**Product**
A brushless outrunner motor that turns a multirotor drone's propeller directly.

**Who needs it and why**
Small builders of survey and inspection drones buy motors singly or in fours from our catalogue. They need one that lifts well on a six-cell pack, bolts to common arms and propellers, and can be cleaned in the field.

**Performance**
- 24 V, 370 rpm/V, so 8,880 rpm unloaded
- 16 A for 180 s in the propeller's wash; 500 W for a few seconds
- Peak thrust 2.2 kg, pulling away from the arm
- Tilting moment from the propeller in gusts and turns: up to 0.5 N m

**Size and mass**
- At most 52 mm across and 35 mm high, leads apart
- At most 120 g without the leads

**Must fit**
- Arm: flat, four M3 screws on a 25 mm circle, entering 3 to 4 mm. A longer screw must not damage the motor.
- Propeller: four M3 screws on a 12 mm circle, entering up to 4 mm, and a 4 mm centre bore
- Controller: three-pole MR30 socket, up to 150 mm from the motor's axis

**Environment and handling**
- Air from -20 to 80 °C, drizzle, and dust at take-off
- A 20 N pull on the leads must not load their electrical joints
- The customer can take the rotor off with one hand tool

**Making and cost**
- 3,000 a year
- Works cost up to $45, for a catalogue price near $110
- We are a precision machine shop. The budget pays for one dedicated production tool, and there is no time to select or fit parts for each single motor.

## Design

**What the propeller asks of the motor**

At 370 rpm/V the motor gives 60 / (2π × 370) = 0.0258 N m per ampere. I allow 0.8 A for turning the motor itself. At 16 A that leaves 15.2 × 0.0258 = 0.39 N m. At 500 W, or 20.8 A, it leaves 0.52 N m. The thrust is 2.2 × 9.81 = 21.6 N upward, and the 0.5 N m tilting moment comes on top of it.

**Choosing the stator between the height and width limits**

Torque follows stator diameter squared times length. I take 40 mm by 10 mm, which asks for a shear stress in the air gap of 0.52 / (2π × 0.02² × 0.01) = 21 kPa at the peak. I accept that for seconds.

A 30 mm stator would need a length of 17.8 mm for the same torque, and the motor would grow from 29.9 to 37.7 mm, over the 35 mm allowed. A 7 mm stack would need a 47.8 mm stator and a bell of about 53 mm, over the 52 mm allowed.

**Twenty-four poles for a thin steel ring**

The steel ring behind the magnets carries half of each pole's flux. With 24 poles, I take a 1 mm wall. Fourteen poles would put 1.7 times the flux in each pole, so at the same flux density the wall would be 1.7 mm and the ring about 11 g heavier. Mass is the tightest target, so I take 24 poles on 18 teeth.

The price is frequency: 8,880 / 60 × 12 = 1,776 Hz. The core is therefore made of 0.2 mm silicon steel sheets, since eddy loss grows with the square of thickness.

The magnets are bought N45SH arcs, 10 × 4.2 × 1.5 mm, and run 0.22 mm from the stator. Rotation presses them outward into the ring, which relieves their glue.

**Seven turns on every tooth**

Each phase is one wire that winds every third tooth in the same direction. I estimate 31 microwebers a tooth. Six coils of seven turns then give 42 × 31e-6 × 12 × √3 × 0.955 = 0.0258 V s/rad, which is 370 rpm/V; the 0.955 averages the voltage over the controller's six steps. Six turns would give about 430 rpm/V and eight about 325.

Wire of 0.9 mm fills one layer with seven turns. The slot mouth is 1.4 mm over the epoxy insulation, so a flyer can lay the wire through it. Two phases in series are 2.8 m of wire, or 2.8 × 0.0172 / 0.636 = 0.076 ohm.

**Carrying thrust without end play**

The bell hangs on a 4 mm shaft in two sealed 4 × 11 × 4 mm bearings, 11.3 mm apart between centres. The tilting moment loads each with 500 / 11.3 = 44 N. At the journal's root it bends the shaft with 32 × 500 / (π × 3.99³) = 80 MPa, and the clamping screw's pull of about 900 N adds 900 / 12.5 = 72 MPa, both before the notch effect. The 0.15 mm root radius raises them about 2.2 and 2.5 times, to 176 MPa that reverses at every turn and 180 MPa that stays. Hardened 420 stainless has a fatigue limit above 400 MPa, so it carries both.

A circlip alone could hold the shaft, but it would leave end play to be shimmed out motor by motor, and there is no time for that. Instead, a flanged M2.5 screw clamps both inner rings and a spacer against the shaft's shoulder. A wave washer under the upper outer ring, pressed from 1.2 to 0.8 mm, preloads both bearings with about 17 N and takes up the length tolerances.

We turn the end screw ourselves. A stock one has a 1.5 mm socket, and the customer would need a second key for the arm's screws. Ours takes the 2 mm key of M3 button heads, in a head 2.2 mm high that clears the arm by 0.8 mm. Since it holds the propeller on, it is made of hardened and tempered 420 stainless, which yields above 600 MPa. The 900 N pull puts 900 / 3.39 = 265 MPa on its thread, or about 330 MPa with the twist of tightening. The socket leaves 1.2 mm of metal round it and 1 mm under it, where the pull shears with 900 / (π × 2.5 × 1) = 115 MPa.

Thrust lifts the cap against the shaft's collar, then passes through the end screw and the lower bearing into a shoulder in the base. The preload acts in the same direction, so the lower bearing carries 17 + 22 = 39 N. Torque takes another way: from the magnets through the ring and cap into the propeller screws.

**Air in, drizzle out**

An open, spoked cap would cool well but let rain fall on the windings and the upper bearing. I close the top and cut a 2.8 mm slot round the rim. Air enters three windows in the base, passes the winding slots and is thrown out by six vanes. The foot is 1.7 mm high, so air can enter from the side on a flat arm. The propeller holes are blind.

**One die, and the rest from stock**

Fifty sheets a motor make 150,000 a year, so the one dedicated tool is their progressive die. Laser cutting that many would cost machine time and leave burrs in the stack. The strip comes with bonding varnish, and each stack is baked into a solid core.

The base and cap are turned and milled from 6061-T6 bar. A casting die would have to be paid back over 3,000 pieces a year, and the bearing and press seats would still need machining. The budget for one tool settles that, since the sheets take it. The cap's slot is a turned groove, and pockets milled from below break into it, so no side milling is needed. The flux ring is turned from steel pipe, the shaft is turned, hardened and ground, and the spacer is turned. The end screw is turned, its socket is cut with a standard hexagon broach, and it is then hardened. Bearings, magnets, the clamp's screws, washer, pin and plug are bought.

**Leads that can be pulled**

Three 18 AWG silicone leads, about 150 to 180 mm long, end in an MR30 plug. Each phase conducts two thirds of the time, so at full throttle 16 A of supply current is 16 × √(2/3) = 13 A rms, within the plug's 15 A. The 500 W peak makes it 17 A for seconds, within the plug's 30 A peak. A laser-cut 1 mm aluminium plate under the base squeezes the sleeved leads by 0.4 mm against the lip and covers the solder joints.

**Assembly and service**

1. Bond the lower bearing in from below. Add the spacer, wave washer and upper bearing from above.
2. Glue the wound stator on the base's tube and push its locating pin in.
3. Solder and sleeve the leads, then screw the clamp on.
4. Press and bond the shaft and flux ring to the cap, glue the magnets in, and balance the bell.
5. Lower the bell in a guide, because the magnets pull hard, and tighten the end screw with thread lock.

To clean the motor, the customer takes it off the arm and undoes the end screw with the same 2 mm key, then pulls the bell off by hand. The screw must go back with fresh thread lock, at 0.45 N m, and the catalogue has to say so. So that one key is enough, the catalogue calls for M3 button-head screws on the arm. The lower bearing is bonded, so changing it is a workshop job.

**Check against the brief**

- **370 rpm/V and 8,880 rpm:** to be tested; the flux is an estimate.
- **16 A for 180 s:** to be tested. I estimate 42 W of loss and 1.5 K/W, so 63 K over the air, or 143 °C in 80 °C air. Bearings and magnets bear 150 °C, which is a thin margin. If the test shows more than 70 / 42 = 1.67 K/W, the windows and vanes must be enlarged.
- **500 W for seconds:** to be tested. Hot and near saturation, the rated and peak torques may each take 1 to 2 A more than worked out above.
- **2.2 kg thrust:** to be tested with propellers.
- **0.5 N m tilting moment:** to be tested; the shaft has margin, but bearing life is unproven and must be worked out from the loads above before release.
- **Size:** met. The motor is 29.9 mm high and 45.7 mm across the lip; the clamp's corners reach 23.2 mm from the axis.
- **120 g:** missed, at about 124 g, or 126 g with the plug. Thinner wire would save mass but add heat where the margin is already thin. Before release, the base, the cap and the flux ring's lower end must be thinned by at least 5 g, of which I allow 1 g for varnish and balancing putty; the ring's upper end holds the cap and must stay. How much each can give has to be worked out, and it may cost some stiffness and flux. The model doesn't have this thinning yet.
- **Arm and propeller:** met. Arm threads are 4 mm deep in blind holes, with 0.7 mm of metal above; propeller threads are 4.3 mm deep, and the shaft's 3.99 mm stub enters the 4 mm bore.
- **Controller plug and reach:** met; the shortest lead is about 148 mm and starts 16.5 mm from the axis.
- **Drizzle, dust and -20 °C:** to be tested. The bearings are sealed, but the stator's pole faces are bare steel. If they rust, they need a lacquer thin enough for the 0.22 mm gap.
- **20 N lead pull:** to be tested.
- **Rotor off with one tool:** met. A 2 mm key undoes both the end screw and the M3 button heads that the catalogue calls for on the arm. A customer who fits M3 cap screws there instead needs a 2.5 mm key as well.
- **One dedicated tool, no selective fitting:** met, if a standard flyer winder and plain fixtures count as general equipment; balancing is still done bell by bell, and a stack may take one sheet more or less to reach its height.
- **$45 works cost:** not costed; machine times and purchase prices have to be added up before release. Bar-machined aluminium, a single die and the shim-free bearing preload serve it.

design.py (build123d, millimetres) builds the pieces and their assembly, and ends with product, the parts list, where each made piece names the folder of its shop programs. Its other words: bodies: what moves as one, the first standing still; joins: how the copies of a body hold; joints: a tree, each at 0 in the pose drawn; flexible: thin and springy; cables: drawn only; order: each copy with the way it comes from, and how far; show: about six seconds of the product at work; stands: false if it is held, hung or bolted down; mounted: what a wall, door or bench holds; part_of: the larger machine; in_place: wound, tied or threaded where it sits; carries: the load of its use; yearly: how many are made in a year; spec: the ratings, loads, sizes and flows of such a product; drives: what moves each axis; tools: tool points with their payload; tolerances: datums, sizes and fits that matter, by piece.

FILE: design.py
"""Brushless outrunner drone motor, size 4010: 370 rpm/V, 24 V, 18 slots, 24 poles."""

from math import atan2, cos, degrees, hypot, radians, sin, sqrt

from build123d import *


# Fits on diameter, and edges
SHAFT_PRESS, RING_PRESS = 0.02, 0.05
GLUE_PLAY, BEARING_PLAY = 0.04, 0.01
LEAD_IN = 0.3
EDGE_BREAK = 0.1
THREAD_PITCH = 0.5  # M3

# Outside, from the mounting face up
BELL_D = 45.5
LIP_Z = 4.5  # height of the foot and cone under the lip
LIP_D, LIP_H, LIP_R = 45.7, 1.2, 0.5
BELL_GAP = 0.6
RING_H, RING_WALL = 14, 1
BAND_H = 0.9
SLOT_H, SLOT_FLOOR_D = 2.8, 40.4
EDGE_H = 0.4
BEVEL_W, BEVEL_H = 2, 0.5
STUB_D, STUB_H, STUB_CHAMFER = 3.99, 5, 0.4  # slips into a propeller's 4 mm bore
COLLAR_D, COLLAR_H, COLLAR_CHAMFER, COLLAR_SUNK = 7.8, 1, 0.4, 0.1
RECESS_D = 8
PROP_PCD, PROP_THREAD, PROP_HOLES, PROP_ANGLE = 12, 3, 4, 45  # propeller face: 4 x M3 on a 12 mm circle
PROP_TAP_DEPTH, PROP_DRILL_DEPTH = 4.3, 5.1  # blind, so that neither rain nor a long screw reaches the bearing
BELL_ANGLE = 43.5
RIM_Z = LIP_Z + LIP_H
RING_Z = RIM_Z + BELL_GAP
SEAM_Z = RING_Z + RING_H
CAP_H = BAND_H + SLOT_H + EDGE_H + BEVEL_H
TOP_Z = SEAM_Z + CAP_H
RING_BORE = BELL_D - 2 * RING_WALL

# Stator core
STATOR_D, STATOR_BORE = 40, 17
SHEET_T, SHEETS = 0.2, 50  # stacked to height within 0.1, so the count may be one more or less
TEETH, TOOTH_W = 18, 2
SHOE_W = 5  # leaves a slot mouth of 1.4 over the epoxy, one and a half times the wire
SHOE_ROOT, SHOE_TIP = 18.6, 19.1  # the shoe's back slopes between these two distances from the axis
SLOT_ROOT_R, SHOE_R, SLOT_RUN_OUT = 0.9, 0.2, 0.6
EPOXY_T, EPOXY_BORE, EPOXY_D = 0.15, 19.2, 39.8
PIN_D, PIN_L, NOTCH_D = 2, 6, 2.1
STACK_H = SHEETS * SHEET_T
STACK_Z = RING_Z + (RING_H - STACK_H) / 2
TOOTH_ANGLE = 360 / TEETH

# Winding: one wire a phase on every third tooth, joined in star
PHASES, TURNS = 3, 7  # 42 turns a phase at 31 microwebers a tooth give 370 rpm/V
PHASE_U, PHASE_V, PHASE_W = -1, 0, 1  # first tooth, counted from the lead opening
WIRE_D, WIRE_PITCH, WIRE_BEND = 0.9, 0.96, 0.9  # seven turns just fill one layer
ENAMEL = 0.02
COIL_START = 11.85
# On its way to the next tooth the wire passes under the outer ends of two coils, then climbs and runs in between two coil ends, clear of the mounting holes
CROSSOVER_Z, GROOVE_Z = 5.55, 6.3
CROSSOVER = [(17.1, 25, CROSSOVER_Z), (16.1, 42.5, CROSSOVER_Z), (15.6, 50, GROOVE_Z)]  # radius, angle from the tooth, height
STAR_Z, STAR_PITCH, STAR_L = 4.3, 1, 4
STAR_GATHER = {PHASE_V: 8, PHASE_W: 7}  # y at which these tails come alongside that of U
STAR_DROP = [(10, 14, CROSSOVER_Z), (11.7, 11.9, STAR_Z)]  # the tail of W steps down into the base's channel
COIL_HALF = TOOTH_W / 2 + EPOXY_T + ENAMEL + WIRE_D / 2
COIL_END = COIL_START + (TURNS - 0.5) * WIRE_PITCH
COIL_ANGLE = PHASES * TOOTH_ANGLE
LEAD_ANGLE = 90
CORE_ANGLE = LEAD_ANGLE + degrees(atan2(COIL_HALF, COIL_START))  # puts the start of phase V in the middle of the lead opening
STAR_X = Vector(COIL_END, COIL_HALF).rotate(Axis.Z, CORE_ANGLE - COIL_ANGLE - TOOTH_ANGLE).X - STAR_PITCH  # beside the finish of phase U

# Magnets
POLES, MAGNET_W, MAGNET_T = 24, 4.2, 1.5
MAGNET_PLAY, MAGNET_CHAMFER, GLUE_LINE = 0.1, 0.2, 0.03

# Inside of the cap, from the seam
SPIGOT_L, SPIGOT_BORE = 7, 41.8  # its fingers guide each magnet over half its length
HUB_D, HUB_H = 18, 5.9
COIL_ROOM_D = 38.4
VANES, VANE_ROOT_W, VANE_TIP_W = 6, 2, 6.4
POCKET_BORE, POCKET_D, POCKET_R, ROOF_T = 18.6, 41.6, 1.6, 1.1
SEAT_D = 5.5  # the shaft's shoulder covers the 5.2 that the bearing asks
SPIGOT_D = RING_BORE + RING_PRESS
RECESS_Z = CAP_H - COLLAR_SUNK - COLLAR_H
HUB_Z = CAP_H - HUB_H
MAGNET_TOP = STACK_Z + STACK_H - SEAM_Z

# Bearings 619/4. The end screw clamps both inner rings and their spacer to the shaft's shoulder.
# The lower outer ring is bonded under the base's shoulder and takes the thrust; the upper one slides, and a wave washer lifts it, as the thrust does.
BEARING_BORE, BEARING_D, BEARING_W = 4, 11, 4
INNER_RING_D, OUTER_RING_BORE, BEARING_CHAMFER = 6.4, 9.5, 0.2
BALLS, BALL_D, BALL_PCD, RACE_DEPTH, RACE_PLAY = 8, 1.6, 7.5, 0.25, 0.01
SEAL_T, SEAL_SUNK, SEAL_GAP = 0.4, 0.25, 0.05
LOWER_BEARING_Z, UPPER_BEARING_Z = 3, STACK_Z + STACK_H - BEARING_W
SPACER_BORE, SPACER_D, SPACER_CHAMFER = 4.02, 5.8, 0.2
SPACER_RIB_D, SPACER_RIB_W = 9.2, 0.8  # keeps the spacer near the axis until the shaft is in
WAVE_BORE, WAVE_D, WAVE_T, WAVES = 8.8, 10.8, 0.2, 3
WAVE_FREE, WAVE_FITTED = 1.2, 0.8  # 44 N/mm give a preload of 17 N
JOURNAL_D = BEARING_BORE - 0.01
SHAFT_SHORT = 0.4  # the shaft ends inside the lower ring, so that the screw bears on the ring
ROOT_R = 0.15  # the most that the bearing's corner clears
SCREW_D, SCREW_PITCH, SCREW_L = 2.5, 0.45, 5  # flanged M2.5x5, tightened to 0.45 N m
SCREW_HEAD_D, SCREW_HEAD_H, FLANGE_D, FLANGE_T = 4.7, 2.2, 6, 0.5  # the head clears the arm by 0.8
SCREW_KEY, SCREW_KEY_DEPTH = 2, 1.2  # the same key as the M3 button heads on the arm
TAP_DEPTH, TAP_DRILL_DEPTH, CENTRE_D = 5.3, 6.5, 2.7
SPACER_Z = LOWER_BEARING_Z + BEARING_W
SPACER_L = UPPER_BEARING_Z - SPACER_Z
WAVE_Z = UPPER_BEARING_Z - WAVE_FITTED
SHAFT_Z = LOWER_BEARING_Z + SHAFT_SHORT
JOURNAL_L = UPPER_BEARING_Z + BEARING_W - SHAFT_Z
COLLAR_Z = SEAM_Z + RECESS_Z - SHAFT_Z
SHAFT_L = TOP_Z + STUB_H - SHAFT_Z

# Base
MOUNT_PCD, MOUNT_THREAD, MOUNT_HOLES, MOUNT_ANGLE = 25, 3, 4, 45  # arm face: 4 x M3 on a 25 mm circle
MOUNT_TAP_DEPTH, MOUNT_DRILL_DEPTH = 4, 4.8  # screws enter 3 to 4; blind, so that a longer one stops and never meets the winding
FOOT_H, LOBE_D = 1.7, 5.6
CONE_D = 34
PAD_Z, PAD_D = 5.5, 29.2  # over the mounting holes
FLOOR_Z, DISH_D = 4.7, 38.2  # under the crossovers
CHANNEL_Z, CHANNEL_ANGLE = 3.5, 280  # spreads the air under the slots, and takes the star tails
BOSS_D = 18.4
RELIEF_W, RELIEF_DEPTH = 0.8, 0.15
SHOULDER_BORE, MOUTH_D = 9.6, 15
WINDOW_R, WINDOW_W, WINDOW_ANGLE = 14, 9, 28
OPENING_W, OPENING_START, OPENING_END, OPENING_R = 9.6, 10.2, 20, 1.6
CHANNEL_R, CHANNEL_W = (DISH_D + PAD_D) / 4, (DISH_D - PAD_D) / 2
TUBE_D = STATOR_BORE - GLUE_PLAY
BEARING_SEAT_D = BEARING_D + BEARING_PLAY
TUBE_TOP = UPPER_BEARING_Z + BEARING_W
MOUTH_Z = LOWER_BEARING_Z - LEAD_IN
PIN_Z = STACK_Z + STACK_H - PIN_L

# Leads, 18 AWG silicone, about 160 long, behind the motor
LEAD_D, LEAD_PITCH = 2.3, 2.7
JOINT_Y, JOINT_D, JOINT_L, TAIL_L = 13.5, 1.8, 3, 2.6
SLEEVE_T, SLEEVE_L, SLEEVE_LAP = 0.15, 5.5, 0.5
BUNDLE_Y, BUNDLE_L, BUNDLE_T = 18.7, 12, 0.4
LOOP_R, LOOP_NEAR, LOOP_FAR = 10, 47, 70  # the leads lie in one loop, as packed
PLUG_X, PLUG_Y = 12, 60
PLUG_W, PLUG_H, PLUG_L, PLUG_WALL = 11.5, 5.2, 13, 0.55  # MR30-M: its shroud takes the socket's nose, 10.3 wide and 6.1 long
PLUG_PITCH, CONTACT_D, SHROUD_L = 3.5, 2, 6.2
LANES = (1, 0, -1)  # phases U, V and W across the lead opening

# Lead clamp: screwed flat under the opening, it squeezes the sleeved leads against the lip and covers their joints
CLAMP_T, CLAMP_SQUEEZE = 1, 0.4
CLAMP_X, CLAMP_Y, CLAMP_R, CLAMP_HOLE = 6.8, 14.4, 2.3, 2.4  # its two screws, and the ears round them
CLAMP_L, CLAMP_REAR_R = 10.6, 5
CLAMP_THREAD, CLAMP_PITCH, CLAMP_SCREW_L = 2, 0.4, 3.5  # wafer head M2x3.5; its tip stays inside the floor, since crossovers pass over the hole
CLAMP_HEAD_D, CLAMP_HEAD_H, CLAMP_KEY = 4, 0.5, 1.3
CLAMP_Z = FOOT_H - CLAMP_T
CLAMP_SCREWS = [(-CLAMP_X, CLAMP_Y), (CLAMP_X, CLAMP_Y)]
OUTLET_Z = FOOT_H + LEAD_D + 2 * BUNDLE_T - CLAMP_SQUEEZE
LEAD_Z = (FOOT_H + OUTLET_Z) / 2


def polar(radius, angle):
    return radius * cos(radians(angle)), radius * sin(radians(angle))


def corners(sketch, *points):
    """The vertices of a sketch that lie at the given points."""
    return [sketch.vertices().sort_by_distance((*point, 0))[0] for point in points]


def cap_pocket():
    """One of the pockets between the cap's vanes, about +x. It reaches past the slot's floor and so opens a window."""
    half = 180 / VANES
    root = Vector(sqrt(POCKET_BORE**2 - VANE_ROOT_W**2) / 2, VANE_ROOT_W / 2).rotate(Axis.Z, -half)
    tip = Vector(sqrt(POCKET_D**2 - VANE_TIP_W**2) / 2, VANE_TIP_W / 2).rotate(Axis.Z, -half)
    with BuildSketch() as pocket:
        with BuildLine():
            Line(root, tip)
            ThreePointArc(tip, (POCKET_D / 2, 0), (tip.X, -tip.Y))
            Line((tip.X, -tip.Y), (root.X, -root.Y))
            ThreePointArc((root.X, -root.Y), (POCKET_BORE / 2, 0), root)
        make_face()
        fillet(pocket.vertices(), POCKET_R)
    return pocket.sketch


def make_rotor_cap():
    """Closed cap and fan, with the seam at z = 0."""
    rim, spigot = BELL_D / 2, SPIGOT_D / 2
    pocket = cap_pocket()
    with BuildPart() as cap:
        with BuildSketch(Plane.XZ) as section:
            Polygon(
                (SEAT_D / 2, HUB_Z), (SPIGOT_BORE / 2, HUB_Z), (SPIGOT_BORE / 2, -SPIGOT_L), (spigot, -SPIGOT_L), (spigot, 0), (rim, 0), (rim, BAND_H),
                (SLOT_FLOOR_D / 2, BAND_H), (SLOT_FLOOR_D / 2, BAND_H + SLOT_H), (rim, BAND_H + SLOT_H),
                (rim, CAP_H - BEVEL_H), (rim - BEVEL_W, CAP_H), (RECESS_D / 2, CAP_H), (RECESS_D / 2, RECESS_Z), (SEAT_D / 2, RECESS_Z),
                align=None,
            )
            chamfer(corners(section.sketch_local, (spigot, -SPIGOT_L), (SEAT_D / 2, RECESS_Z)), LEAD_IN)
            chamfer(corners(section.sketch_local, (rim, 0)), EDGE_BREAK)
        revolve(axis=Axis.Z)
        # Room for the coil ends
        with BuildSketch(Plane.XY.offset(HUB_Z)):
            Circle(COIL_ROOM_D / 2)
            Circle(HUB_D / 2, mode=Mode.SUBTRACT)
        extrude(amount=BAND_H - HUB_Z, mode=Mode.SUBTRACT)
        # Pockets, which leave the vanes and the posts in the slot
        with BuildSketch(Plane.XY.offset(HUB_Z)):
            with PolarLocations(0, VANES, 180 / VANES):
                add(pocket)
        extrude(amount=CAP_H - ROOF_T - HUB_Z, mode=Mode.SUBTRACT)
        # Notches, which leave a finger between each two magnets
        with BuildSketch(Plane.XY.offset(-SPIGOT_L)):
            with PolarLocations(spigot, POLES):
                Rectangle(4 * RING_WALL, MAGNET_W + MAGNET_PLAY)
        extrude(amount=SPIGOT_L + MAGNET_TOP, mode=Mode.SUBTRACT)
        # M3 propeller holes, at the thread's major diameter
        with Locations((0, 0, CAP_H)), PolarLocations(PROP_PCD / 2, PROP_HOLES, PROP_ANGLE):
            Hole(PROP_THREAD / 2, PROP_TAP_DEPTH)
            Hole((PROP_THREAD - THREAD_PITCH) / 2, PROP_DRILL_DEPTH)
    return cap.part


def make_flux_ring():
    """Steel back iron of the magnets."""
    with BuildPart() as ring:
        with BuildSketch(Plane.XZ) as section:
            with Locations((RING_BORE / 2, 0)):
                Rectangle(RING_WALL, RING_H, align=Align.MIN)
            chamfer(corners(section.sketch_local, (RING_BORE / 2, 0), (RING_BORE / 2, RING_H)), LEAD_IN)
            chamfer(corners(section.sketch_local, (BELL_D / 2, 0), (BELL_D / 2, RING_H)), EDGE_BREAK)
        revolve(axis=Axis.Z)
    return ring.part


def make_magnet():
    """Arc magnet, about the motor's axis. Its broken edges lead it in between the cap's fingers."""
    back = RING_BORE / 2 - GLUE_LINE
    with BuildPart() as magnet:
        with BuildSketch():
            Circle(back)
            Circle(back - MAGNET_T, mode=Mode.SUBTRACT)
            Rectangle(RING_BORE, MAGNET_W, align=(Align.MIN, Align.CENTER), mode=Mode.INTERSECT)
        extrude(amount=STACK_H)
        chamfer(magnet.edges().filter_by(Axis.Z), MAGNET_CHAMFER)
    return magnet.part


def make_shaft():
    """Journal, press seat, collar and propeller stub, from the tapped end up."""
    journal, seat, collar, stub = JOURNAL_D / 2, (SEAT_D + SHAFT_PRESS) / 2, COLLAR_D / 2, STUB_D / 2
    collar_top = COLLAR_Z + COLLAR_H
    with BuildPart() as shaft:
        with BuildSketch(Plane.XZ) as section:
            Polygon(
                (0, 0), (journal, 0), (journal, JOURNAL_L), (seat, JOURNAL_L), (seat, COLLAR_Z), (collar, COLLAR_Z),
                (collar, collar_top), (stub, collar_top), (stub, SHAFT_L), (0, SHAFT_L),
                align=None,
            )
            chamfer(corners(section.sketch_local, (stub, SHAFT_L)), STUB_CHAMFER)
            chamfer(corners(section.sketch_local, (collar, collar_top)), COLLAR_CHAMFER)
            chamfer(corners(section.sketch_local, (journal, 0)), LEAD_IN)
            chamfer(corners(section.sketch_local, (seat, JOURNAL_L)), EDGE_BREAK)
            # Ground roots, with no groove where the shaft is bent most
            fillet(corners(section.sketch_local, (journal, JOURNAL_L), (seat, COLLAR_Z)), ROOT_R)
        revolve(axis=Axis.Z)
        # M2.5 thread for the end screw
        with Locations(Plane.XY.reverse()):
            CounterSinkHole(SCREW_D / 2, CENTRE_D / 2, TAP_DEPTH, 60)
            Hole((SCREW_D - SCREW_PITCH) / 2, TAP_DRILL_DEPTH)
    return shaft.part


def make_bearing_spacer():
    """Stands between the inner rings; either end may be up."""
    with BuildPart() as spacer:
        with BuildSketch(Plane.XZ) as section:
            with Locations((SPACER_BORE / 2, SPACER_L / 2)):
                Rectangle((SPACER_D - SPACER_BORE) / 2, SPACER_L, align=(Align.MIN, Align.CENTER))
                Rectangle((SPACER_RIB_D - SPACER_BORE) / 2, SPACER_RIB_W, align=(Align.MIN, Align.CENTER))
            chamfer(corners(section.sketch_local, (SPACER_BORE / 2, 0), (SPACER_BORE / 2, SPACER_L)), SPACER_CHAMFER)
        revolve(axis=Axis.Z)
    return spacer.part


def base_window():
    """One of the air inlets, about +x."""
    with BuildSketch() as window:
        with BuildLine(mode=Mode.PRIVATE):
            arc = CenterArc((0, 0), WINDOW_R, -WINDOW_ANGLE / 2, WINDOW_ANGLE)
        SlotArc(arc, WINDOW_W)
    return window.sketch


def make_base():
    """Foot, dish, lip and bearing tube, standing on its mounting face."""
    seat, tube, lip = BEARING_SEAT_D / 2, TUBE_D / 2, LIP_D / 2
    window = base_window()
    with BuildPart() as base:
        with BuildSketch(Plane.XZ) as section:
            Polygon(
                (DISH_D / 2, FLOOR_Z), (PAD_D / 2, FLOOR_Z), (PAD_D / 2, PAD_Z), (BOSS_D / 2, PAD_Z), (BOSS_D / 2, STACK_Z), (tube, STACK_Z), (tube, TUBE_TOP),
                (seat, TUBE_TOP), (seat, WAVE_Z), (SHOULDER_BORE / 2, WAVE_Z), (SHOULDER_BORE / 2, SPACER_Z),
                (seat, SPACER_Z), (seat, MOUTH_Z), (MOUTH_D / 2, MOUTH_Z),
                (MOUTH_D / 2, FOOT_H), (CONE_D / 2, FOOT_H), (lip, LIP_Z), (lip, RIM_Z), (DISH_D / 2, RIM_Z),
                align=None,
            )
            fillet(corners(section.sketch_local, (lip, LIP_Z), (lip, RIM_Z)), LIP_R)
            chamfer(corners(section.sketch_local, (tube, TUBE_TOP), (seat, TUBE_TOP), (seat, MOUTH_Z)), LEAD_IN)
            # Relief, so that the lowest lamination lies flat
            with Locations((tube - RELIEF_DEPTH, STACK_Z)):
                Rectangle(1, RELIEF_W, align=Align.MIN, mode=Mode.SUBTRACT)
        revolve(axis=Axis.Z)
        # Foot with a lobe round each mounting hole
        with BuildSketch():
            Circle(MOUNT_PCD / 2)
            with PolarLocations(MOUNT_PCD / 2, MOUNT_HOLES, MOUNT_ANGLE):
                Circle(LOBE_D / 2)
            with PolarLocations(0, MOUNT_HOLES):
                add(window, mode=Mode.SUBTRACT)
            Circle(MOUTH_D / 2, mode=Mode.SUBTRACT)
        extrude(amount=FOOT_H)
        # Three air inlets, and the lead opening in place of the fourth
        with BuildSketch():
            with PolarLocations(0, MOUNT_HOLES - 1, LEAD_ANGLE + 90, 270):
                add(window)
            with Locations((0, OPENING_START)):
                RectangleRounded(OPENING_W, OPENING_END - OPENING_START, OPENING_R, align=(Align.CENTER, Align.MIN))
        extrude(amount=RIM_Z, mode=Mode.SUBTRACT)
        # Outlet of the leads, under the lip
        with BuildSketch():
            with Locations((0, CLAMP_Y)):
                Rectangle(OPENING_W, lip, align=(Align.CENTER, Align.MIN))
        extrude(amount=OUTLET_Z, mode=Mode.SUBTRACT)
        # Channel under the outer ends of the slots
        with BuildSketch(Plane.XY.offset(CHANNEL_Z)):
            with BuildLine(mode=Mode.PRIVATE):
                arc = CenterArc((0, 0), CHANNEL_R, LEAD_ANGLE + 180 - CHANNEL_ANGLE / 2, CHANNEL_ANGLE)
            SlotArc(arc, CHANNEL_W)
        extrude(amount=RIM_Z - CHANNEL_Z, mode=Mode.SUBTRACT)
        # Groove for the stator pin
        with BuildSketch(Plane.XY.offset(PIN_Z)):
            with Locations(polar(STATOR_BORE / 2, CORE_ANGLE)):
                Circle(NOTCH_D / 2)
        extrude(amount=TUBE_TOP - PIN_Z, mode=Mode.SUBTRACT)
        # M3 mounting holes, and M2 for the lead clamp
        with Locations(Plane.XY.reverse()), PolarLocations(MOUNT_PCD / 2, MOUNT_HOLES, MOUNT_ANGLE):
            Hole(MOUNT_THREAD / 2, MOUNT_TAP_DEPTH)
            Hole((MOUNT_THREAD - THREAD_PITCH) / 2, MOUNT_DRILL_DEPTH)
        with Locations(*CLAMP_SCREWS):
            Hole(CLAMP_THREAD / 2)
    return base.part


def slot_corners():
    """Corners (x, y, radius) of one winding slot, about +x."""
    half = TOOTH_ANGLE / 2
    flank = [(SHOE_ROOT, TOOTH_W / 2), (SHOE_TIP, SHOE_W / 2), (STATOR_D / 2 + SLOT_RUN_OUT, SHOE_W / 2)]
    side = [Vector(point).rotate(Axis.Z, -half) for point in flank]
    return [
        (TOOTH_W / 2 / sin(radians(half)), 0, SLOT_ROOT_R),
        *((p.X, p.Y, SHOE_R) for p in side),
        *((p.X, -p.Y, SHOE_R) for p in reversed(side)),
    ]


def stator_slot():
    with BuildSketch() as slot:
        Polygon(*((x, y) for x, y, _ in slot_corners()), align=None)
        for x, y, radius in slot_corners():
            fillet(corners(slot.sketch_local, (x, y)), radius)
    return slot.sketch


def make_lamination():
    """One sheet of the core, with a tooth and the locating notch on +x."""
    slot = stator_slot()
    with BuildPart() as sheet:
        with BuildSketch():
            Circle(STATOR_D / 2)
            Circle(STATOR_BORE / 2, mode=Mode.SUBTRACT)
            with Locations((STATOR_BORE / 2, 0)):
                Circle(NOTCH_D / 2, mode=Mode.SUBTRACT)
            with PolarLocations(0, TEETH, TOOTH_ANGLE / 2):
                add(slot, mode=Mode.SUBTRACT)
        extrude(amount=SHEET_T)
    return sheet.part


def make_core_insulation():
    """Epoxy skin on the slots and end faces of the core; bore, seat and pole faces are bare."""
    slot = stator_slot()
    with BuildSketch() as lined:
        add(slot)
        offset(amount=-EPOXY_T)
    with BuildPart() as skin:
        with BuildSketch(Plane.XY.offset(-EPOXY_T)):
            Circle(EPOXY_D / 2)
            Circle(EPOXY_BORE / 2, mode=Mode.SUBTRACT)
            with PolarLocations(0, TEETH, TOOTH_ANGLE / 2):
                add(lined.sketch, mode=Mode.SUBTRACT)
        extrude(amount=STACK_H + 2 * EPOXY_T)
        with BuildSketch():
            Circle(STATOR_D / 2)
            with PolarLocations(0, TEETH, TOOTH_ANGLE / 2):
                add(slot, mode=Mode.SUBTRACT)
        extrude(amount=STACK_H, mode=Mode.SUBTRACT)
    return skin.part


def winding_path(phase):
    """Centre line of a phase: its lead tail, six coils with their crossovers, and its star tail."""
    low, high = STACK_Z - EPOXY_T, STACK_Z + STACK_H + EPOXY_T
    end_r = hypot(COIL_HALF, WIRE_PITCH / 4)
    teeth = [CORE_ANGLE + phase * TOOTH_ANGLE + coil * COIL_ANGLE for coil in range(TEETH // PHASES)]
    last = 2 * TURNS - 1

    def leg(tooth, k, z):
        return Vector(COIL_START + k * WIRE_PITCH / 2, COIL_HALF if k % 2 else -COIL_HALF, z).rotate(Axis.Z, tooth)

    lane, start = -phase * LEAD_PITCH, leg(teeth[0], 0, GROOVE_Z)
    run = [(lane, JOINT_Y + TAIL_L, LEAD_Z), (lane, start.Y, LEAD_Z), *([] if phase == PHASE_V else [start])]
    with BuildLine() as path:
        for tooth in teeth:
            FilletPolyline(*run, leg(tooth, 0, high), radius=WIRE_BEND)
            for k in range(last):
                z, way = (low, -1) if k % 2 else (high, 1)
                a, b = leg(tooth, k, z), leg(tooth, k + 1, z)
                ThreePointArc(a, (a + b) / 2 + (0, 0, way * end_r), b)
                if k + 1 < last:
                    Line(b, leg(tooth, k + 1, low + high - z))
            bow = [(*polar(radius, tooth + angle), z) for radius, angle, z in CROSSOVER]
            run = [leg(tooth, last, high), leg(tooth, last, CROSSOVER_Z), *bow, leg(tooth + COIL_ANGLE, 0, GROOVE_Z)]
        lane = STAR_X - phase * STAR_PITCH
        drop = [run[1], *STAR_DROP] if phase == PHASE_W else [leg(teeth[-1], last, STAR_Z)]
        gather = [(lane, STAR_GATHER[phase], STAR_Z)] if phase in STAR_GATHER else []
        FilletPolyline(run[0], *drop, *gather, (lane, -STAR_L / 2, STAR_Z), radius=WIRE_BEND)
    return path.wire()


def make_winding(phase):
    path = winding_path(phase)
    with BuildPart() as winding:
        with BuildSketch(Plane(path @ 0, z_dir=path % 0)):
            Circle(WIRE_D / 2)
        sweep(path=path)
    return winding.part


def make_winding_u():
    return make_winding(PHASE_U)


def make_winding_v():
    return make_winding(PHASE_V)


def make_winding_w():
    return make_winding(PHASE_W)


def make_lead_joint():
    """Solder round a winding's tail and the strands of its lead, along z."""
    with BuildPart() as joint:
        Cylinder(JOINT_D / 2, JOINT_L, align=(Align.CENTER, Align.CENTER, Align.MIN))
        Cylinder(WIRE_D / 2 + ENAMEL, TAIL_L, align=(Align.CENTER, Align.CENTER, Align.MIN), mode=Mode.SUBTRACT)
    return joint.part


def make_lead_sleeve():
    """Heat-shrink tube over a joint and the end of its lead, along z."""
    bore = [(JOINT_D / 2, -SLEEVE_LAP), (JOINT_D / 2, TAIL_L), (LEAD_D / 2, JOINT_L), (LEAD_D / 2, SLEEVE_L - SLEEVE_LAP)]
    with BuildPart() as sleeve:
        with BuildSketch(Plane.XZ):
            Polygon(*((r + SLEEVE_T, z) for r, z in bore), *reversed(bore), align=None)
        revolve(axis=Axis.Z)
    return sleeve.part


def make_star_joint():
    """Solder round the three star tails, along z."""
    with BuildPart() as joint:
        with BuildSketch():
            SlotCenterToCenter(2 * STAR_PITCH, WIRE_D + SLEEVE_T)
            with GridLocations(STAR_PITCH, 0, PHASES, 1):
                Circle(WIRE_D / 2 + ENAMEL, mode=Mode.SUBTRACT)
        extrude(amount=STAR_L / 2, both=True)
    return joint.part


def make_star_sleeve():
    """Heat-shrink cap over the star point, closed at its -z end."""
    with BuildPart() as sleeve:
        with BuildSketch():
            SlotCenterToCenter(2 * STAR_PITCH, WIRE_D + 3 * SLEEVE_T)
        extrude(amount=STAR_L / 2 + 2 * SLEEVE_T, both=True)
        with BuildSketch(Plane.XY.offset(-STAR_L / 2)):
            SlotCenterToCenter(2 * STAR_PITCH, WIRE_D + SLEEVE_T)
        extrude(amount=SLEEVE_L, mode=Mode.SUBTRACT)
    return sleeve.part


def make_lead_clamp():
    """Flat plate, with its two screws on the x axis; either face may be up."""
    with BuildPart() as clamp:
        with BuildSketch() as outline:
            with Locations((0, -CLAMP_R)):
                Rectangle(2 * (CLAMP_X + CLAMP_R), CLAMP_L, align=(Align.CENTER, Align.MIN))
            fillet(outline.vertices().group_by(Axis.Y)[0], CLAMP_R)
            fillet(outline.vertices().group_by(Axis.Y)[-1], CLAMP_REAR_R)
        extrude(amount=CLAMP_T)
        with GridLocations(2 * CLAMP_X, 0, 2, 1):
            Hole(CLAMP_HOLE / 2)
    return clamp.part


def make_bundle_sleeve():
    """Silicone tube over the three leads where they pass the clamp, along z."""
    with BuildPart() as sleeve:
        with BuildSketch():
            SlotCenterToCenter(2 * LEAD_PITCH, LEAD_D + 2 * BUNDLE_T)
            SlotCenterToCenter(2 * LEAD_PITCH, LEAD_D, mode=Mode.SUBTRACT)
        extrude(amount=BUNDLE_L)
    return sleeve.part


def make_plug():
    """Housing of the plug, along z."""
    with BuildPart() as plug:
        with BuildSketch() as outline:
            Rectangle(PLUG_W, PLUG_H)
            fillet(outline.vertices().group_by(Axis.X)[0], PLUG_H / 2 - PLUG_WALL / 2)
        extrude(amount=PLUG_L)
        with BuildSketch(Plane.XY.offset(PLUG_L)):
            add(outline.sketch)
            offset(amount=-PLUG_WALL)
        extrude(amount=-SHROUD_L, mode=Mode.SUBTRACT)
        with GridLocations(PLUG_PITCH, 0, PHASES, 1):
            Hole(CONTACT_D / 2)
    return plug.part


def make_plug_contact():
    with BuildPart() as contact:
        Cylinder(CONTACT_D / 2, PLUG_L - PLUG_WALL, align=(Align.CENTER, Align.CENTER, Align.MIN))
        chamfer(contact.edges().sort_by(Axis.Z)[-1], LEAD_IN)
    return contact.part


def make_bearing_inner():
    with BuildPart() as ring:
        with BuildSketch(Plane.XZ) as section:
            with Locations((BEARING_BORE / 2, 0)):
                Rectangle((INNER_RING_D - BEARING_BORE) / 2, BEARING_W, align=Align.MIN)
            chamfer(section.vertices().group_by(Axis.X)[0], BEARING_CHAMFER)
            with Locations((BALL_PCD / 2, BEARING_W / 2)):
                Circle(BALL_D / 2 + RACE_PLAY, mode=Mode.SUBTRACT)
        revolve(axis=Axis.Z)
    return ring.part


def make_bearing_outer():
    """Outer ring with the balls and both seals."""
    with BuildPart() as ring:
        with BuildSketch(Plane.XZ) as section:
            with Locations((OUTER_RING_BORE / 2, 0)):
                Rectangle((BEARING_D - OUTER_RING_BORE) / 2, BEARING_W, align=Align.MIN)
            chamfer(section.vertices().group_by(Axis.X)[-1], BEARING_CHAMFER)
            with Locations(((BALL_PCD + BALL_D) / 2 - RACE_DEPTH, BEARING_W / 2)):
                Rectangle(BALL_D / 2, BEARING_W - 2 * (SEAL_SUNK + SEAL_T), align=(Align.MIN, Align.CENTER))
            with Locations(*((INNER_RING_D / 2 + SEAL_GAP, z) for z in (SEAL_SUNK, BEARING_W - SEAL_SUNK - SEAL_T))):
                Rectangle((OUTER_RING_BORE - INNER_RING_D) / 2, SEAL_T, align=Align.MIN)
        revolve(axis=Axis.Z)
        # The balls are drawn as one with the ring, and without their cage
        with Locations((0, 0, BEARING_W / 2)), PolarLocations(BALL_PCD / 2, BALLS):
            Sphere(BALL_D / 2)
    return ring.part


def make_wave_washer():
    """Drawn at its free height, about z = 0."""
    swing = (WAVE_FREE - WAVE_T) / 2
    edges = [
        Edge.make_spline([Vector(*polar(d / 2, angle), swing * cos(radians(WAVES * angle)) - WAVE_T / 2) for angle in range(0, 360, 10)], periodic=True)
        for d in (WAVE_BORE, WAVE_D)
    ]
    with BuildPart() as washer:
        add(Solid.extrude(Face.make_surface_from_curves(*edges), (0, 0, WAVE_T)))
    return washer.part


def make_end_screw():
    with BuildPart() as screw:
        with BuildSketch(Plane.XZ) as section:
            Polygon(
                (0, -SCREW_L), (SCREW_D / 2 - LEAD_IN, -SCREW_L), (SCREW_D / 2, LEAD_IN - SCREW_L), (SCREW_D / 2, 0), (FLANGE_D / 2, 0),
                (FLANGE_D / 2, FLANGE_T), (SCREW_HEAD_D / 2, FLANGE_T), (SCREW_HEAD_D / 2, SCREW_HEAD_H), (0, SCREW_HEAD_H),
                align=None,
            )
            chamfer(corners(section.sketch_local, (SCREW_HEAD_D / 2, SCREW_HEAD_H)), LEAD_IN)
        revolve(axis=Axis.Z)
        with BuildSketch(Plane.XY.offset(SCREW_HEAD_H)):
            RegularPolygon(SCREW_KEY / 2, 6, major_radius=False)
        extrude(amount=-SCREW_KEY_DEPTH, mode=Mode.SUBTRACT)
    return screw.part


def make_clamp_screw():
    with BuildPart() as screw:
        Cylinder(CLAMP_THREAD / 2, CLAMP_SCREW_L, align=(Align.CENTER, Align.CENTER, Align.MAX))
        chamfer(screw.edges().sort_by(Axis.Z)[0], CLAMP_PITCH / 2)
        Cylinder(CLAMP_HEAD_D / 2, CLAMP_HEAD_H, align=(Align.CENTER, Align.CENTER, Align.MIN))
        with BuildSketch(Plane.XY.offset(CLAMP_HEAD_H)):
            RegularPolygon(CLAMP_KEY / 2, 6, major_radius=False)
        extrude(amount=-CLAMP_KEY, mode=Mode.SUBTRACT)
    return screw.part


def make_stator_pin():
    with BuildPart() as pin:
        Cylinder(PIN_D / 2, PIN_L, align=(Align.CENTER, Align.CENTER, Align.MIN))
        chamfer(pin.edges().filter_by(GeomType.CIRCLE), PIN_D / 10)
    return pin.part


if __name__ == "__main__":
    lamination, magnet = make_lamination(), make_magnet()
    inner, outer = make_bearing_inner(), make_bearing_outer()
    joint, sleeve, contact = make_lead_joint(), make_lead_sleeve(), make_plug_contact()
    clamp_screw = make_clamp_screw()
    core, bell, rearward = Rot(0, 0, CORE_ANGLE), Rot(0, 0, BELL_ANGLE), Rot(-90, 0, 0)
    poles = [bell * Location((0, 0, STACK_Z), (0, 0, 360 * k / POLES)) for k in range(POLES)]
    assembly = Compound(children=[
        Location() * make_base(),  # Base-1
        *[core * Location((0, 0, STACK_Z + k * SHEET_T)) * lamination for k in range(SHEETS)],  # Stator lamination
        core * Location((0, 0, STACK_Z)) * make_core_insulation(),  # Core insulation-1
        core * Location((STATOR_BORE / 2, 0, PIN_Z)) * make_stator_pin(),  # Stator pin-1
        Location() * make_winding_u(),  # Stator winding U-1
        Location() * make_winding_v(),  # Stator winding V-1
        Location() * make_winding_w(),  # Stator winding W-1
        Location((STAR_X, 0, STAR_Z)) * rearward * make_star_joint(),  # Star joint-1
        Location((STAR_X, 0, STAR_Z)) * rearward * make_star_sleeve(),  # Star sleeve-1
        *[Location((k * LEAD_PITCH, JOINT_Y, LEAD_Z)) * rearward * joint for k in LANES],  # Lead joint
        *[Location((k * LEAD_PITCH, JOINT_Y, LEAD_Z)) * rearward * sleeve for k in LANES],  # Lead sleeve
        Location((0, BUNDLE_Y, LEAD_Z)) * rearward * make_bundle_sleeve(),  # Bundle sleeve-1
        Location((0, CLAMP_Y, CLAMP_Z)) * make_lead_clamp(),  # Lead clamp-1
        *[Location((x, y, CLAMP_Z), (180, 0, 0)) * clamp_screw for x, y in CLAMP_SCREWS],  # Clamp screw, thread lock
        Location((PLUG_X, PLUG_Y, PLUG_H / 2)) * rearward * make_plug(),  # Phase plug-1
        *[Location((PLUG_X + k * PLUG_PITCH, PLUG_Y, PLUG_H / 2)) * rearward * contact for k in LANES],  # Plug contact
        *[Location((0, 0, z)) * outer for z in (LOWER_BEARING_Z, UPPER_BEARING_Z)],  # Bearing outer ring
        *[Location((0, 0, z)) * inner for z in (LOWER_BEARING_Z, UPPER_BEARING_Z)],  # Bearing inner ring
        Location((0, 0, SPACER_Z)) * make_bearing_spacer(),  # Bearing spacer-1
        Location((0, 0, WAVE_Z + WAVE_FITTED / 2)) * make_wave_washer(),  # Wave washer-1
        bell * Location((0, 0, SEAM_Z)) * make_rotor_cap(),  # Rotor cap-1
        bell * Location((0, 0, RING_Z)) * make_flux_ring(),  # Rotor flux ring-1
        *[place * magnet for place in poles[0::2]],  # North magnet
        *[place * magnet for place in poles[1::2]],  # South magnet
        Location((0, 0, SHAFT_Z)) * make_shaft(),  # Shaft-1
        Location((0, 0, LOWER_BEARING_Z), (180, 0, 0)) * make_end_screw(),  # End screw, thread lock-1
    ])


def copies(piece, count):
    return [f"{piece}-{k + 1}" for k in range(count)]


def tapped(pcd, count, angle, d, z0, z1):
    spots = [polar(pcd / 2, angle + 360 * k / count) for k in range(count)]
    return [{"male": False, "d": d, "pitch": THREAD_PITCH, "from": [x, y, z0], "to": [x, y, z1]} for x, y in spots]


def shank(d, pitch, length):
    return [{"male": True, "d": d, "pitch": pitch, "from": [0, 0, 0], "to": [0, 0, -length]}]


def lead_way(lane):
    """From its solder joint through the clamp, round the loop and over itself to the plug."""
    side, low, high = lane * LEAD_PITCH, LEAD_D / 2, LEAD_Z + LEAD_D + BUNDLE_T
    return [["stator", point, way] for point, way in (
        ([side, JOINT_Y + JOINT_L, LEAD_Z], REAR),
        ([side, LOOP_NEAR, LEAD_Z], REAR),
        ([side, LOOP_FAR, low], REAR),
        ([-LOOP_R, LOOP_FAR + LOOP_R + side, low], LEFT),
        ([-2 * LOOP_R - side, LOOP_FAR, low], FRONT),
        ([-2 * LOOP_R - side, LOOP_NEAR, high], FRONT),
        ([-LOOP_R, LOOP_NEAR - LOOP_R - side, high], RIGHT),
        ([PLUG_X - LOOP_R, LOOP_NEAR - LOOP_R - side, high], RIGHT),
        ([PLUG_X + side, LOOP_NEAR, high], REAR),
        ([PLUG_X + lane * PLUG_PITCH, PLUG_Y, PLUG_H / 2], REAR),
    )]


def magnet_step(name, pole):
    """Up inside the ring, then straight out into its notch, so that no glue is wiped off."""
    return {"put": [name], "path": [[*polar(-MAGNET_T, BELL_ANGLE + 360 * pole / POLES), 0], [0, 0, -RING_H]]}


UP, DOWN, REAR, FRONT, LEFT, RIGHT = [0, 0, 1], [0, 0, -1], [0, 1, 0], [0, -1, 0], [-1, 0, 0], [1, 0, 0]
SHEET_COPIES = copies("Stator lamination", SHEETS)
SHEETS_ON_TUBE = [sheet for k, sheet in enumerate(SHEET_COPIES) if RELIEF_W <= k * SHEET_T < STACK_H - LEAD_IN - SHEET_T]
WINDINGS = ["Stator winding U-1", "Stator winding V-1", "Stator winding W-1"]
NORTH, SOUTH = copies("North magnet", POLES // 2), copies("South magnet", POLES // 2)
MAGNETS = NORTH + SOUTH
BEARING = "ball bearing 619/4-2RS (694) C3, 4 x 11 x 4, FKM seals and grease for 150 C"
PLUG = "MR30-M keyed three-pole plug, 15 A, 30 A peak"
SCREW = "End screw, thread lock-1"
ENAMEL_RED = "#7d2f18 varnish"

# Ratings: 370 rpm/V is 0.026 N m/A; 0.8 A of the current turns the motor itself.
# The rated current holds for 180 s in the propeller's wash and the peak for seconds; hot and near saturation, each torque takes 1 to 2 A more
# Heat: the winding has 0.076 ohm between its joints, and at 16 A copper and iron lose about 42 W hot. At an estimated 1.5 K/W the stator stands
# 63 K over the air, 143 C at most; wire, varnish and epoxy are class H, sleeves and adhesives bear 175 C, and bearings and magnets 150 C.
VOLTS, WATTS, KV, RATED_AMPS, IDLE_AMPS, THRUST_KG = 24, 500, 370, 16, 0.8, 2.2
NM_PER_AMP = 60 / radians(360) / KV
TOP_RPM = KV * VOLTS

product = {
    "name": "Brushless outrunner drone motor 4010, 370 rpm/V",
    "yearly": 3000,
    "pieces": {
        "Base": {"folder": "base", "material": "aluminium 6061-T6", "finish": "black anodised",
                 "threads": tapped(MOUNT_PCD, MOUNT_HOLES, MOUNT_ANGLE, MOUNT_THREAD, 0, MOUNT_TAP_DEPTH)
                 + [{"male": False, "d": CLAMP_THREAD, "pitch": CLAMP_PITCH, "from": [x, y, FOOT_H], "to": [x, y, FLOOR_Z]} for x, y in CLAMP_SCREWS]},
        "Rotor cap": {"folder": "rotor_cap", "material": "aluminium 6061-T6", "finish": "black anodised",
                      "threads": tapped(PROP_PCD, PROP_HOLES, PROP_ANGLE, PROP_THREAD, CAP_H, CAP_H - PROP_TAP_DEPTH)},
        # The paint is an e-coat inside and out, with only the seat of the spigot masked
        "Rotor flux ring": {"folder": "flux_ring", "material": "mild steel S235", "finish": "black paint"},
        "Shaft": {"folder": "shaft", "material": "stainless steel 420", "finish": "stainless steel"},
        "Bearing spacer": {"folder": "bearing_spacer", "material": "stainless steel 303", "finish": "stainless steel"},
        # Hardened and tempered, to yield above 600 MPa
        "End screw, thread lock": {"folder": "end_screw", "material": "stainless steel 420", "finish": "stainless steel",
                                   "threads": shank(SCREW_D, SCREW_PITCH, SCREW_L)},
        # The 0.2 mm grade of this steel is NO20
        "Stator lamination": {"folder": "lamination", "material": "electrical steel M270-35A", "finish": "steel"},
        "Stator winding U": {"folder": "winding_u", "material": "copper", "finish": ENAMEL_RED, "flexible": True},
        "Stator winding V": {"folder": "winding_v", "material": "copper", "finish": ENAMEL_RED, "flexible": True},
        "Stator winding W": {"folder": "winding_w", "material": "copper", "finish": ENAMEL_RED, "flexible": True},
        "Lead clamp": {"folder": "lead_clamp", "material": "aluminium 5052-H32", "finish": "black anodised"},
        # Only the powder is bought, and likewise the solder and the tubing; they take their shapes at assembly
        "Core insulation": {"bought": "epoxy resin powder for slot insulation, class H", "material": "epoxy resin", "finish": "#1e3a26 plastic", "grams": 1.2},
        "North magnet": {"bought": "N45SH arc magnet 10 x 4.2 x 1.5, north inside", "material": "neodymium", "finish": "nickel", "grams": 0.47},
        "South magnet": {"bought": "N45SH arc magnet 10 x 4.2 x 1.5, south inside", "material": "neodymium", "finish": "nickel", "grams": 0.47},
        "Bearing outer ring": {"bought": BEARING, "material": "bearing steel 100Cr6", "finish": "steel", "grams": 1.25},
        "Bearing inner ring": {"bought": BEARING, "material": "bearing steel 100Cr6", "finish": "steel", "grams": 0.45},
        "Wave washer": {"bought": "bearing preload wave washer 8.8 x 10.8 x 0.2, 1.2 free, 17 N at 0.8", "material": "stainless spring steel 301",
                        "finish": "stainless steel", "grams": 0.05, "flexible": True},
        "Clamp screw, thread lock": {"bought": "wafer head socket screw M2x3.5, A2", "material": "stainless steel 304", "finish": "stainless steel",
                                     "grams": 0.13, "threads": shank(CLAMP_THREAD, CLAMP_PITCH, CLAMP_SCREW_L)},
        "Stator pin": {"bought": "ISO2338 2x6"},
        "Star joint": {"bought": "solder wire SAC305, 1 mm", "material": "tin", "finish": "tin", "grams": 0.03},
        "Lead joint": {"bought": "solder wire SAC305, 0.8 mm", "material": "tin", "finish": "tin", "grams": 0.05},
        "Star sleeve": {"bought": "PVDF heat-shrink tube 3.2 mm, 175 C, end pinched shut", "material": "PVDF", "finish": "black plastic", "grams": 0.01},
        "Lead sleeve": {"bought": "PVDF heat-shrink tube 3.2 mm, 175 C", "material": "PVDF", "finish": "black plastic", "grams": 0.01},
        "Bundle sleeve": {"bought": "silicone tube 5 x 0.4, 12 long", "material": "silicone", "finish": "black rubber", "grams": 0.11},
        "Phase plug": {"bought": PLUG, "material": "PA6", "finish": "black plastic", "grams": 0.6},
        "Plug contact": {"bought": PLUG, "material": "brass C360", "finish": "gold", "grams": 0.3},
    },
    "bodies": {
        "stator": ["Base-1"],
        "bell": ["Rotor cap-1", "Rotor flux ring-1", *MAGNETS, "Shaft-1", *copies("Bearing inner ring", 2), "Bearing spacer-1", SCREW],
    },
    "joins": [
        *[[a, b, "glue"] for a, b in zip(SHEET_COPIES, SHEET_COPIES[1:])],  # bonding varnish
        *[[sheet, "Base-1", "glue"] for sheet in (SHEET_COPIES[0], *SHEETS_ON_TUBE)],  # retaining compound, on the seat and the tube
        # The epoxy is fused to every sheet
        ["Core insulation-1", SHEET_COPIES[0], "glue"],
        ["Core insulation-1", SHEET_COPIES[-1], "glue"],
        ["Stator pin-1", "Base-1", "glue"],
        *[[winding, "Core insulation-1", "glue"] for winding in WINDINGS],  # impregnating varnish
        *[[winding, "Star joint-1", "solder"] for winding in WINDINGS],
        *[[winding, joint, "solder"] for winding, joint in zip(WINDINGS, copies("Lead joint", PHASES))],
        # The sleeves are shrunk on with heat
        *[[sleeve, joint, "crimp"] for sleeve, joint in zip(copies("Lead sleeve", PHASES), copies("Lead joint", PHASES))],
        ["Star sleeve-1", "Star joint-1", "crimp"],
        ["Bearing outer ring-1", "Base-1", "glue"],  # retaining compound
        *[[steel, "Rotor cap-1", how] for steel in ("Shaft-1", "Rotor flux ring-1") for how in ("press", "glue")],  # retaining compound
        *[[magnet, holder, "glue"] for magnet in MAGNETS for holder in ("Rotor flux ring-1", "Rotor cap-1")],
    ],
    "joints": [{"name": "rotor", "type": "hinge", "on": "stator", "moves": "bell", "at": [0, 0, STACK_Z + STACK_H / 2], "axis": UP}],
    "drives": [{"joint": "rotor", "by": ["Stator winding V-1", "Rotor flux ring-1"], "brake": False, "speed": TOP_RPM * 360 / 60,
                "rated": round((RATED_AMPS - IDLE_AMPS) * NM_PER_AMP, 2), "peak": round((WATTS / VOLTS - IDLE_AMPS) * NM_PER_AMP, 2)}],
    # The payload is the propeller's peak thrust, which pulls upward
    "tools": [{"on": "Rotor cap-1", "at": [0, 0, TOP_Z], "payload_kg": THRUST_KG}],
    "carries": [{"on": ["Rotor cap-1"], "newtons": round(9.81 * THRUST_KG, 1), "way": UP}],
    # Supply: one rail, 24 V from the drone's six-cell pack, 16 A rated and 21 A at peak, through its 40 A three-phase controller.
    # Motor: the controller's outputs U, V and W reach the plug; an 18 AWG lead runs from each contact to the start of its winding,
    # and the three windings meet at the star joint. There is no brake, encoder or sensor, and the cap's vanes are the only fan.
    # Protection and stop belong to the drone: its controller limits the current, and disarming it cuts the drive.
    "cables": [{"d": LEAD_D, "finish": "black rubber", "through": lead_way(lane)} for lane in LANES],
    "order": [
        {"put": ["Base-1"]},
        {"put": ["Bearing outer ring-1", "Bearing inner ring-1"], "from": DOWN, "travel": 10},
        {"put": ["Bearing spacer-1"], "from": UP, "travel": 15},
        {"put": ["Wave washer-1"], "from": UP, "travel": 10},
        {"put": ["Bearing outer ring-2", "Bearing inner ring-2"], "from": UP, "travel": 10},
        # The sheets drop from the die onto a keyed mandrel, and are baked on it under pressure into one stack
        {"group": "wound stator", "steps": [
            {"put": SHEET_COPIES[:1]},
            *[{"put": [sheet], "from": UP, "travel": 5} for sheet in SHEET_COPIES[1:]],
            # The powder is fused on the hot core, and the solder is run with an iron
            {"put": ["Core insulation-1"], "in_place": "poured"},
            *[{"put": [winding], "in_place": "wound"} for winding in WINDINGS],
            {"put": ["Star joint-1"], "in_place": "poured"},
            {"put": ["Star sleeve-1"], "from": FRONT, "travel": 25},
        ]},
        # The stator goes in with its bare tails, which pass the lead opening
        {"put": ["@wound stator"], "from": UP, "travel": 25},
        {"put": ["Stator pin-1"], "from": UP, "travel": 12},
        # The leads come with their plug and sleeves; they are laid into the opening from below and soldered there
        {"put": copies("Lead joint", PHASES), "in_place": "poured"},
        *[{"put": [sleeve], "from": REAR, "travel": 12} for sleeve in copies("Lead sleeve", PHASES)],
        {"put": ["Bundle sleeve-1"], "from": DOWN, "travel": 8},
        {"put": ["Phase plug-1", *copies("Plug contact", PHASES)], "from": REAR, "travel": 10},
        {"put": ["Lead clamp-1"], "from": DOWN, "travel": 8},
        {"put": copies("Clamp screw, thread lock", 2), "from": DOWN, "travel": 8},
        {"group": "bell", "steps": [
            {"put": ["Rotor cap-1"]},
            {"put": ["Shaft-1"], "from": UP, "travel": 25},
            {"put": ["Rotor flux ring-1"], "from": DOWN, "travel": 20},
            *[magnet_step(name, 2 * k) for k, name in enumerate(NORTH)],
            *[magnet_step(name, 2 * k + 1) for k, name in enumerate(SOUTH)],
        ]},
        # The bell is balanced first, with a dab of putty that isn't drawn
        {"put": ["@bell"], "from": UP, "travel": 25},
        {"put": [SCREW], "from": DOWN, "travel": 10},
    ],
    "show": [
        {"move": {"rotor": 180}, "seconds": 1.5},
        {"move": {"rotor": 1620}, "seconds": 3.5, "steady": True},
        {"move": {"rotor": 1800}, "seconds": 1},
    ],
    "tolerances": {
        "Base": {"general": "ISO 2768-fH", "datums": [[MOUTH_D / 2 + 1, 0, 0], [BEARING_SEAT_D / 2, 0, UPPER_BEARING_Z + BEARING_W / 2]], "features": [
            *[{"at": [BEARING_SEAT_D / 2, 0, z + BEARING_W / 2], "size": "JS6", "position": 0.02, "ra": 0.8} for z in (LOWER_BEARING_Z, UPPER_BEARING_Z)],
            *[{"at": [(SHOULDER_BORE + BEARING_D) / 4, 0, z], "place": 0.02} for z in (SPACER_Z, WAVE_Z)],
            {"at": [TUBE_D / 2, 0, STACK_Z + STACK_H / 2], "size": "h7", "position": 0.02}]},
        "Rotor cap": {"general": "ISO 2768-fH", "datums": [[HUB_D / 2, 0, CAP_H], [SEAT_D / 2, 0, HUB_Z + 2]], "features": [
            {"at": [SEAT_D / 2, 0, HUB_Z + 2], "size": "H6", "ra": 0.8},
            {"at": [SPIGOT_D / 2, 0, MAGNET_TOP / 2], "size": "js7", "position": 0.02}]},
        "Rotor flux ring": {"general": "ISO 2768-fH", "features": [{"at": [RING_BORE / 2, 0, RING_H / 2], "size": "JS7"}]},
        "Shaft": {"general": "ISO 2768-fH", "datums": [[(SEAT_D + COLLAR_D) / 4, 0, COLLAR_Z], [JOURNAL_D / 2, 0, JOURNAL_L / 2]], "features": [
            {"at": [(JOURNAL_D + SEAT_D) / 4, 0, JOURNAL_L], "place": 0.02},
            {"at": [JOURNAL_D / 2, 0, JOURNAL_L / 2], "size": "js5", "ra": 0.4},
            {"at": [(SEAT_D + SHAFT_PRESS) / 2, 0, JOURNAL_L + 2], "size": "js5", "position": 0.01},
            {"at": [STUB_D / 2, 0, SHAFT_L - STUB_H / 2], "size": "js6", "position": 0.01}]},
        "Bearing spacer": {"general": "ISO 2768-fH", "datums": [[(SPACER_BORE + SPACER_D) / 4, 0, 0]], "features": [
            {"at": [SPACER_BORE / 2, 0, SPACER_L / 2], "size": "H7"},
            {"at": [(SPACER_BORE + SPACER_D) / 4, 0, SPACER_L], "place": 0.02}]},
    },
    "stands": False,
    "mounted": ["Base-1"],
    "part_of": "multirotor drone",
    "spec": {
        "grams": 120, "volts": VOLTS, "watts": WATTS, "rpm": TOP_RPM, "celsius": [-20, 80],
        "size": [LIP_D, None, TOP_Z + STUB_H],
        "mates": [["Base-1", "PCD 25"], ["Rotor cap-1", "PCD 12"]],
    },
}
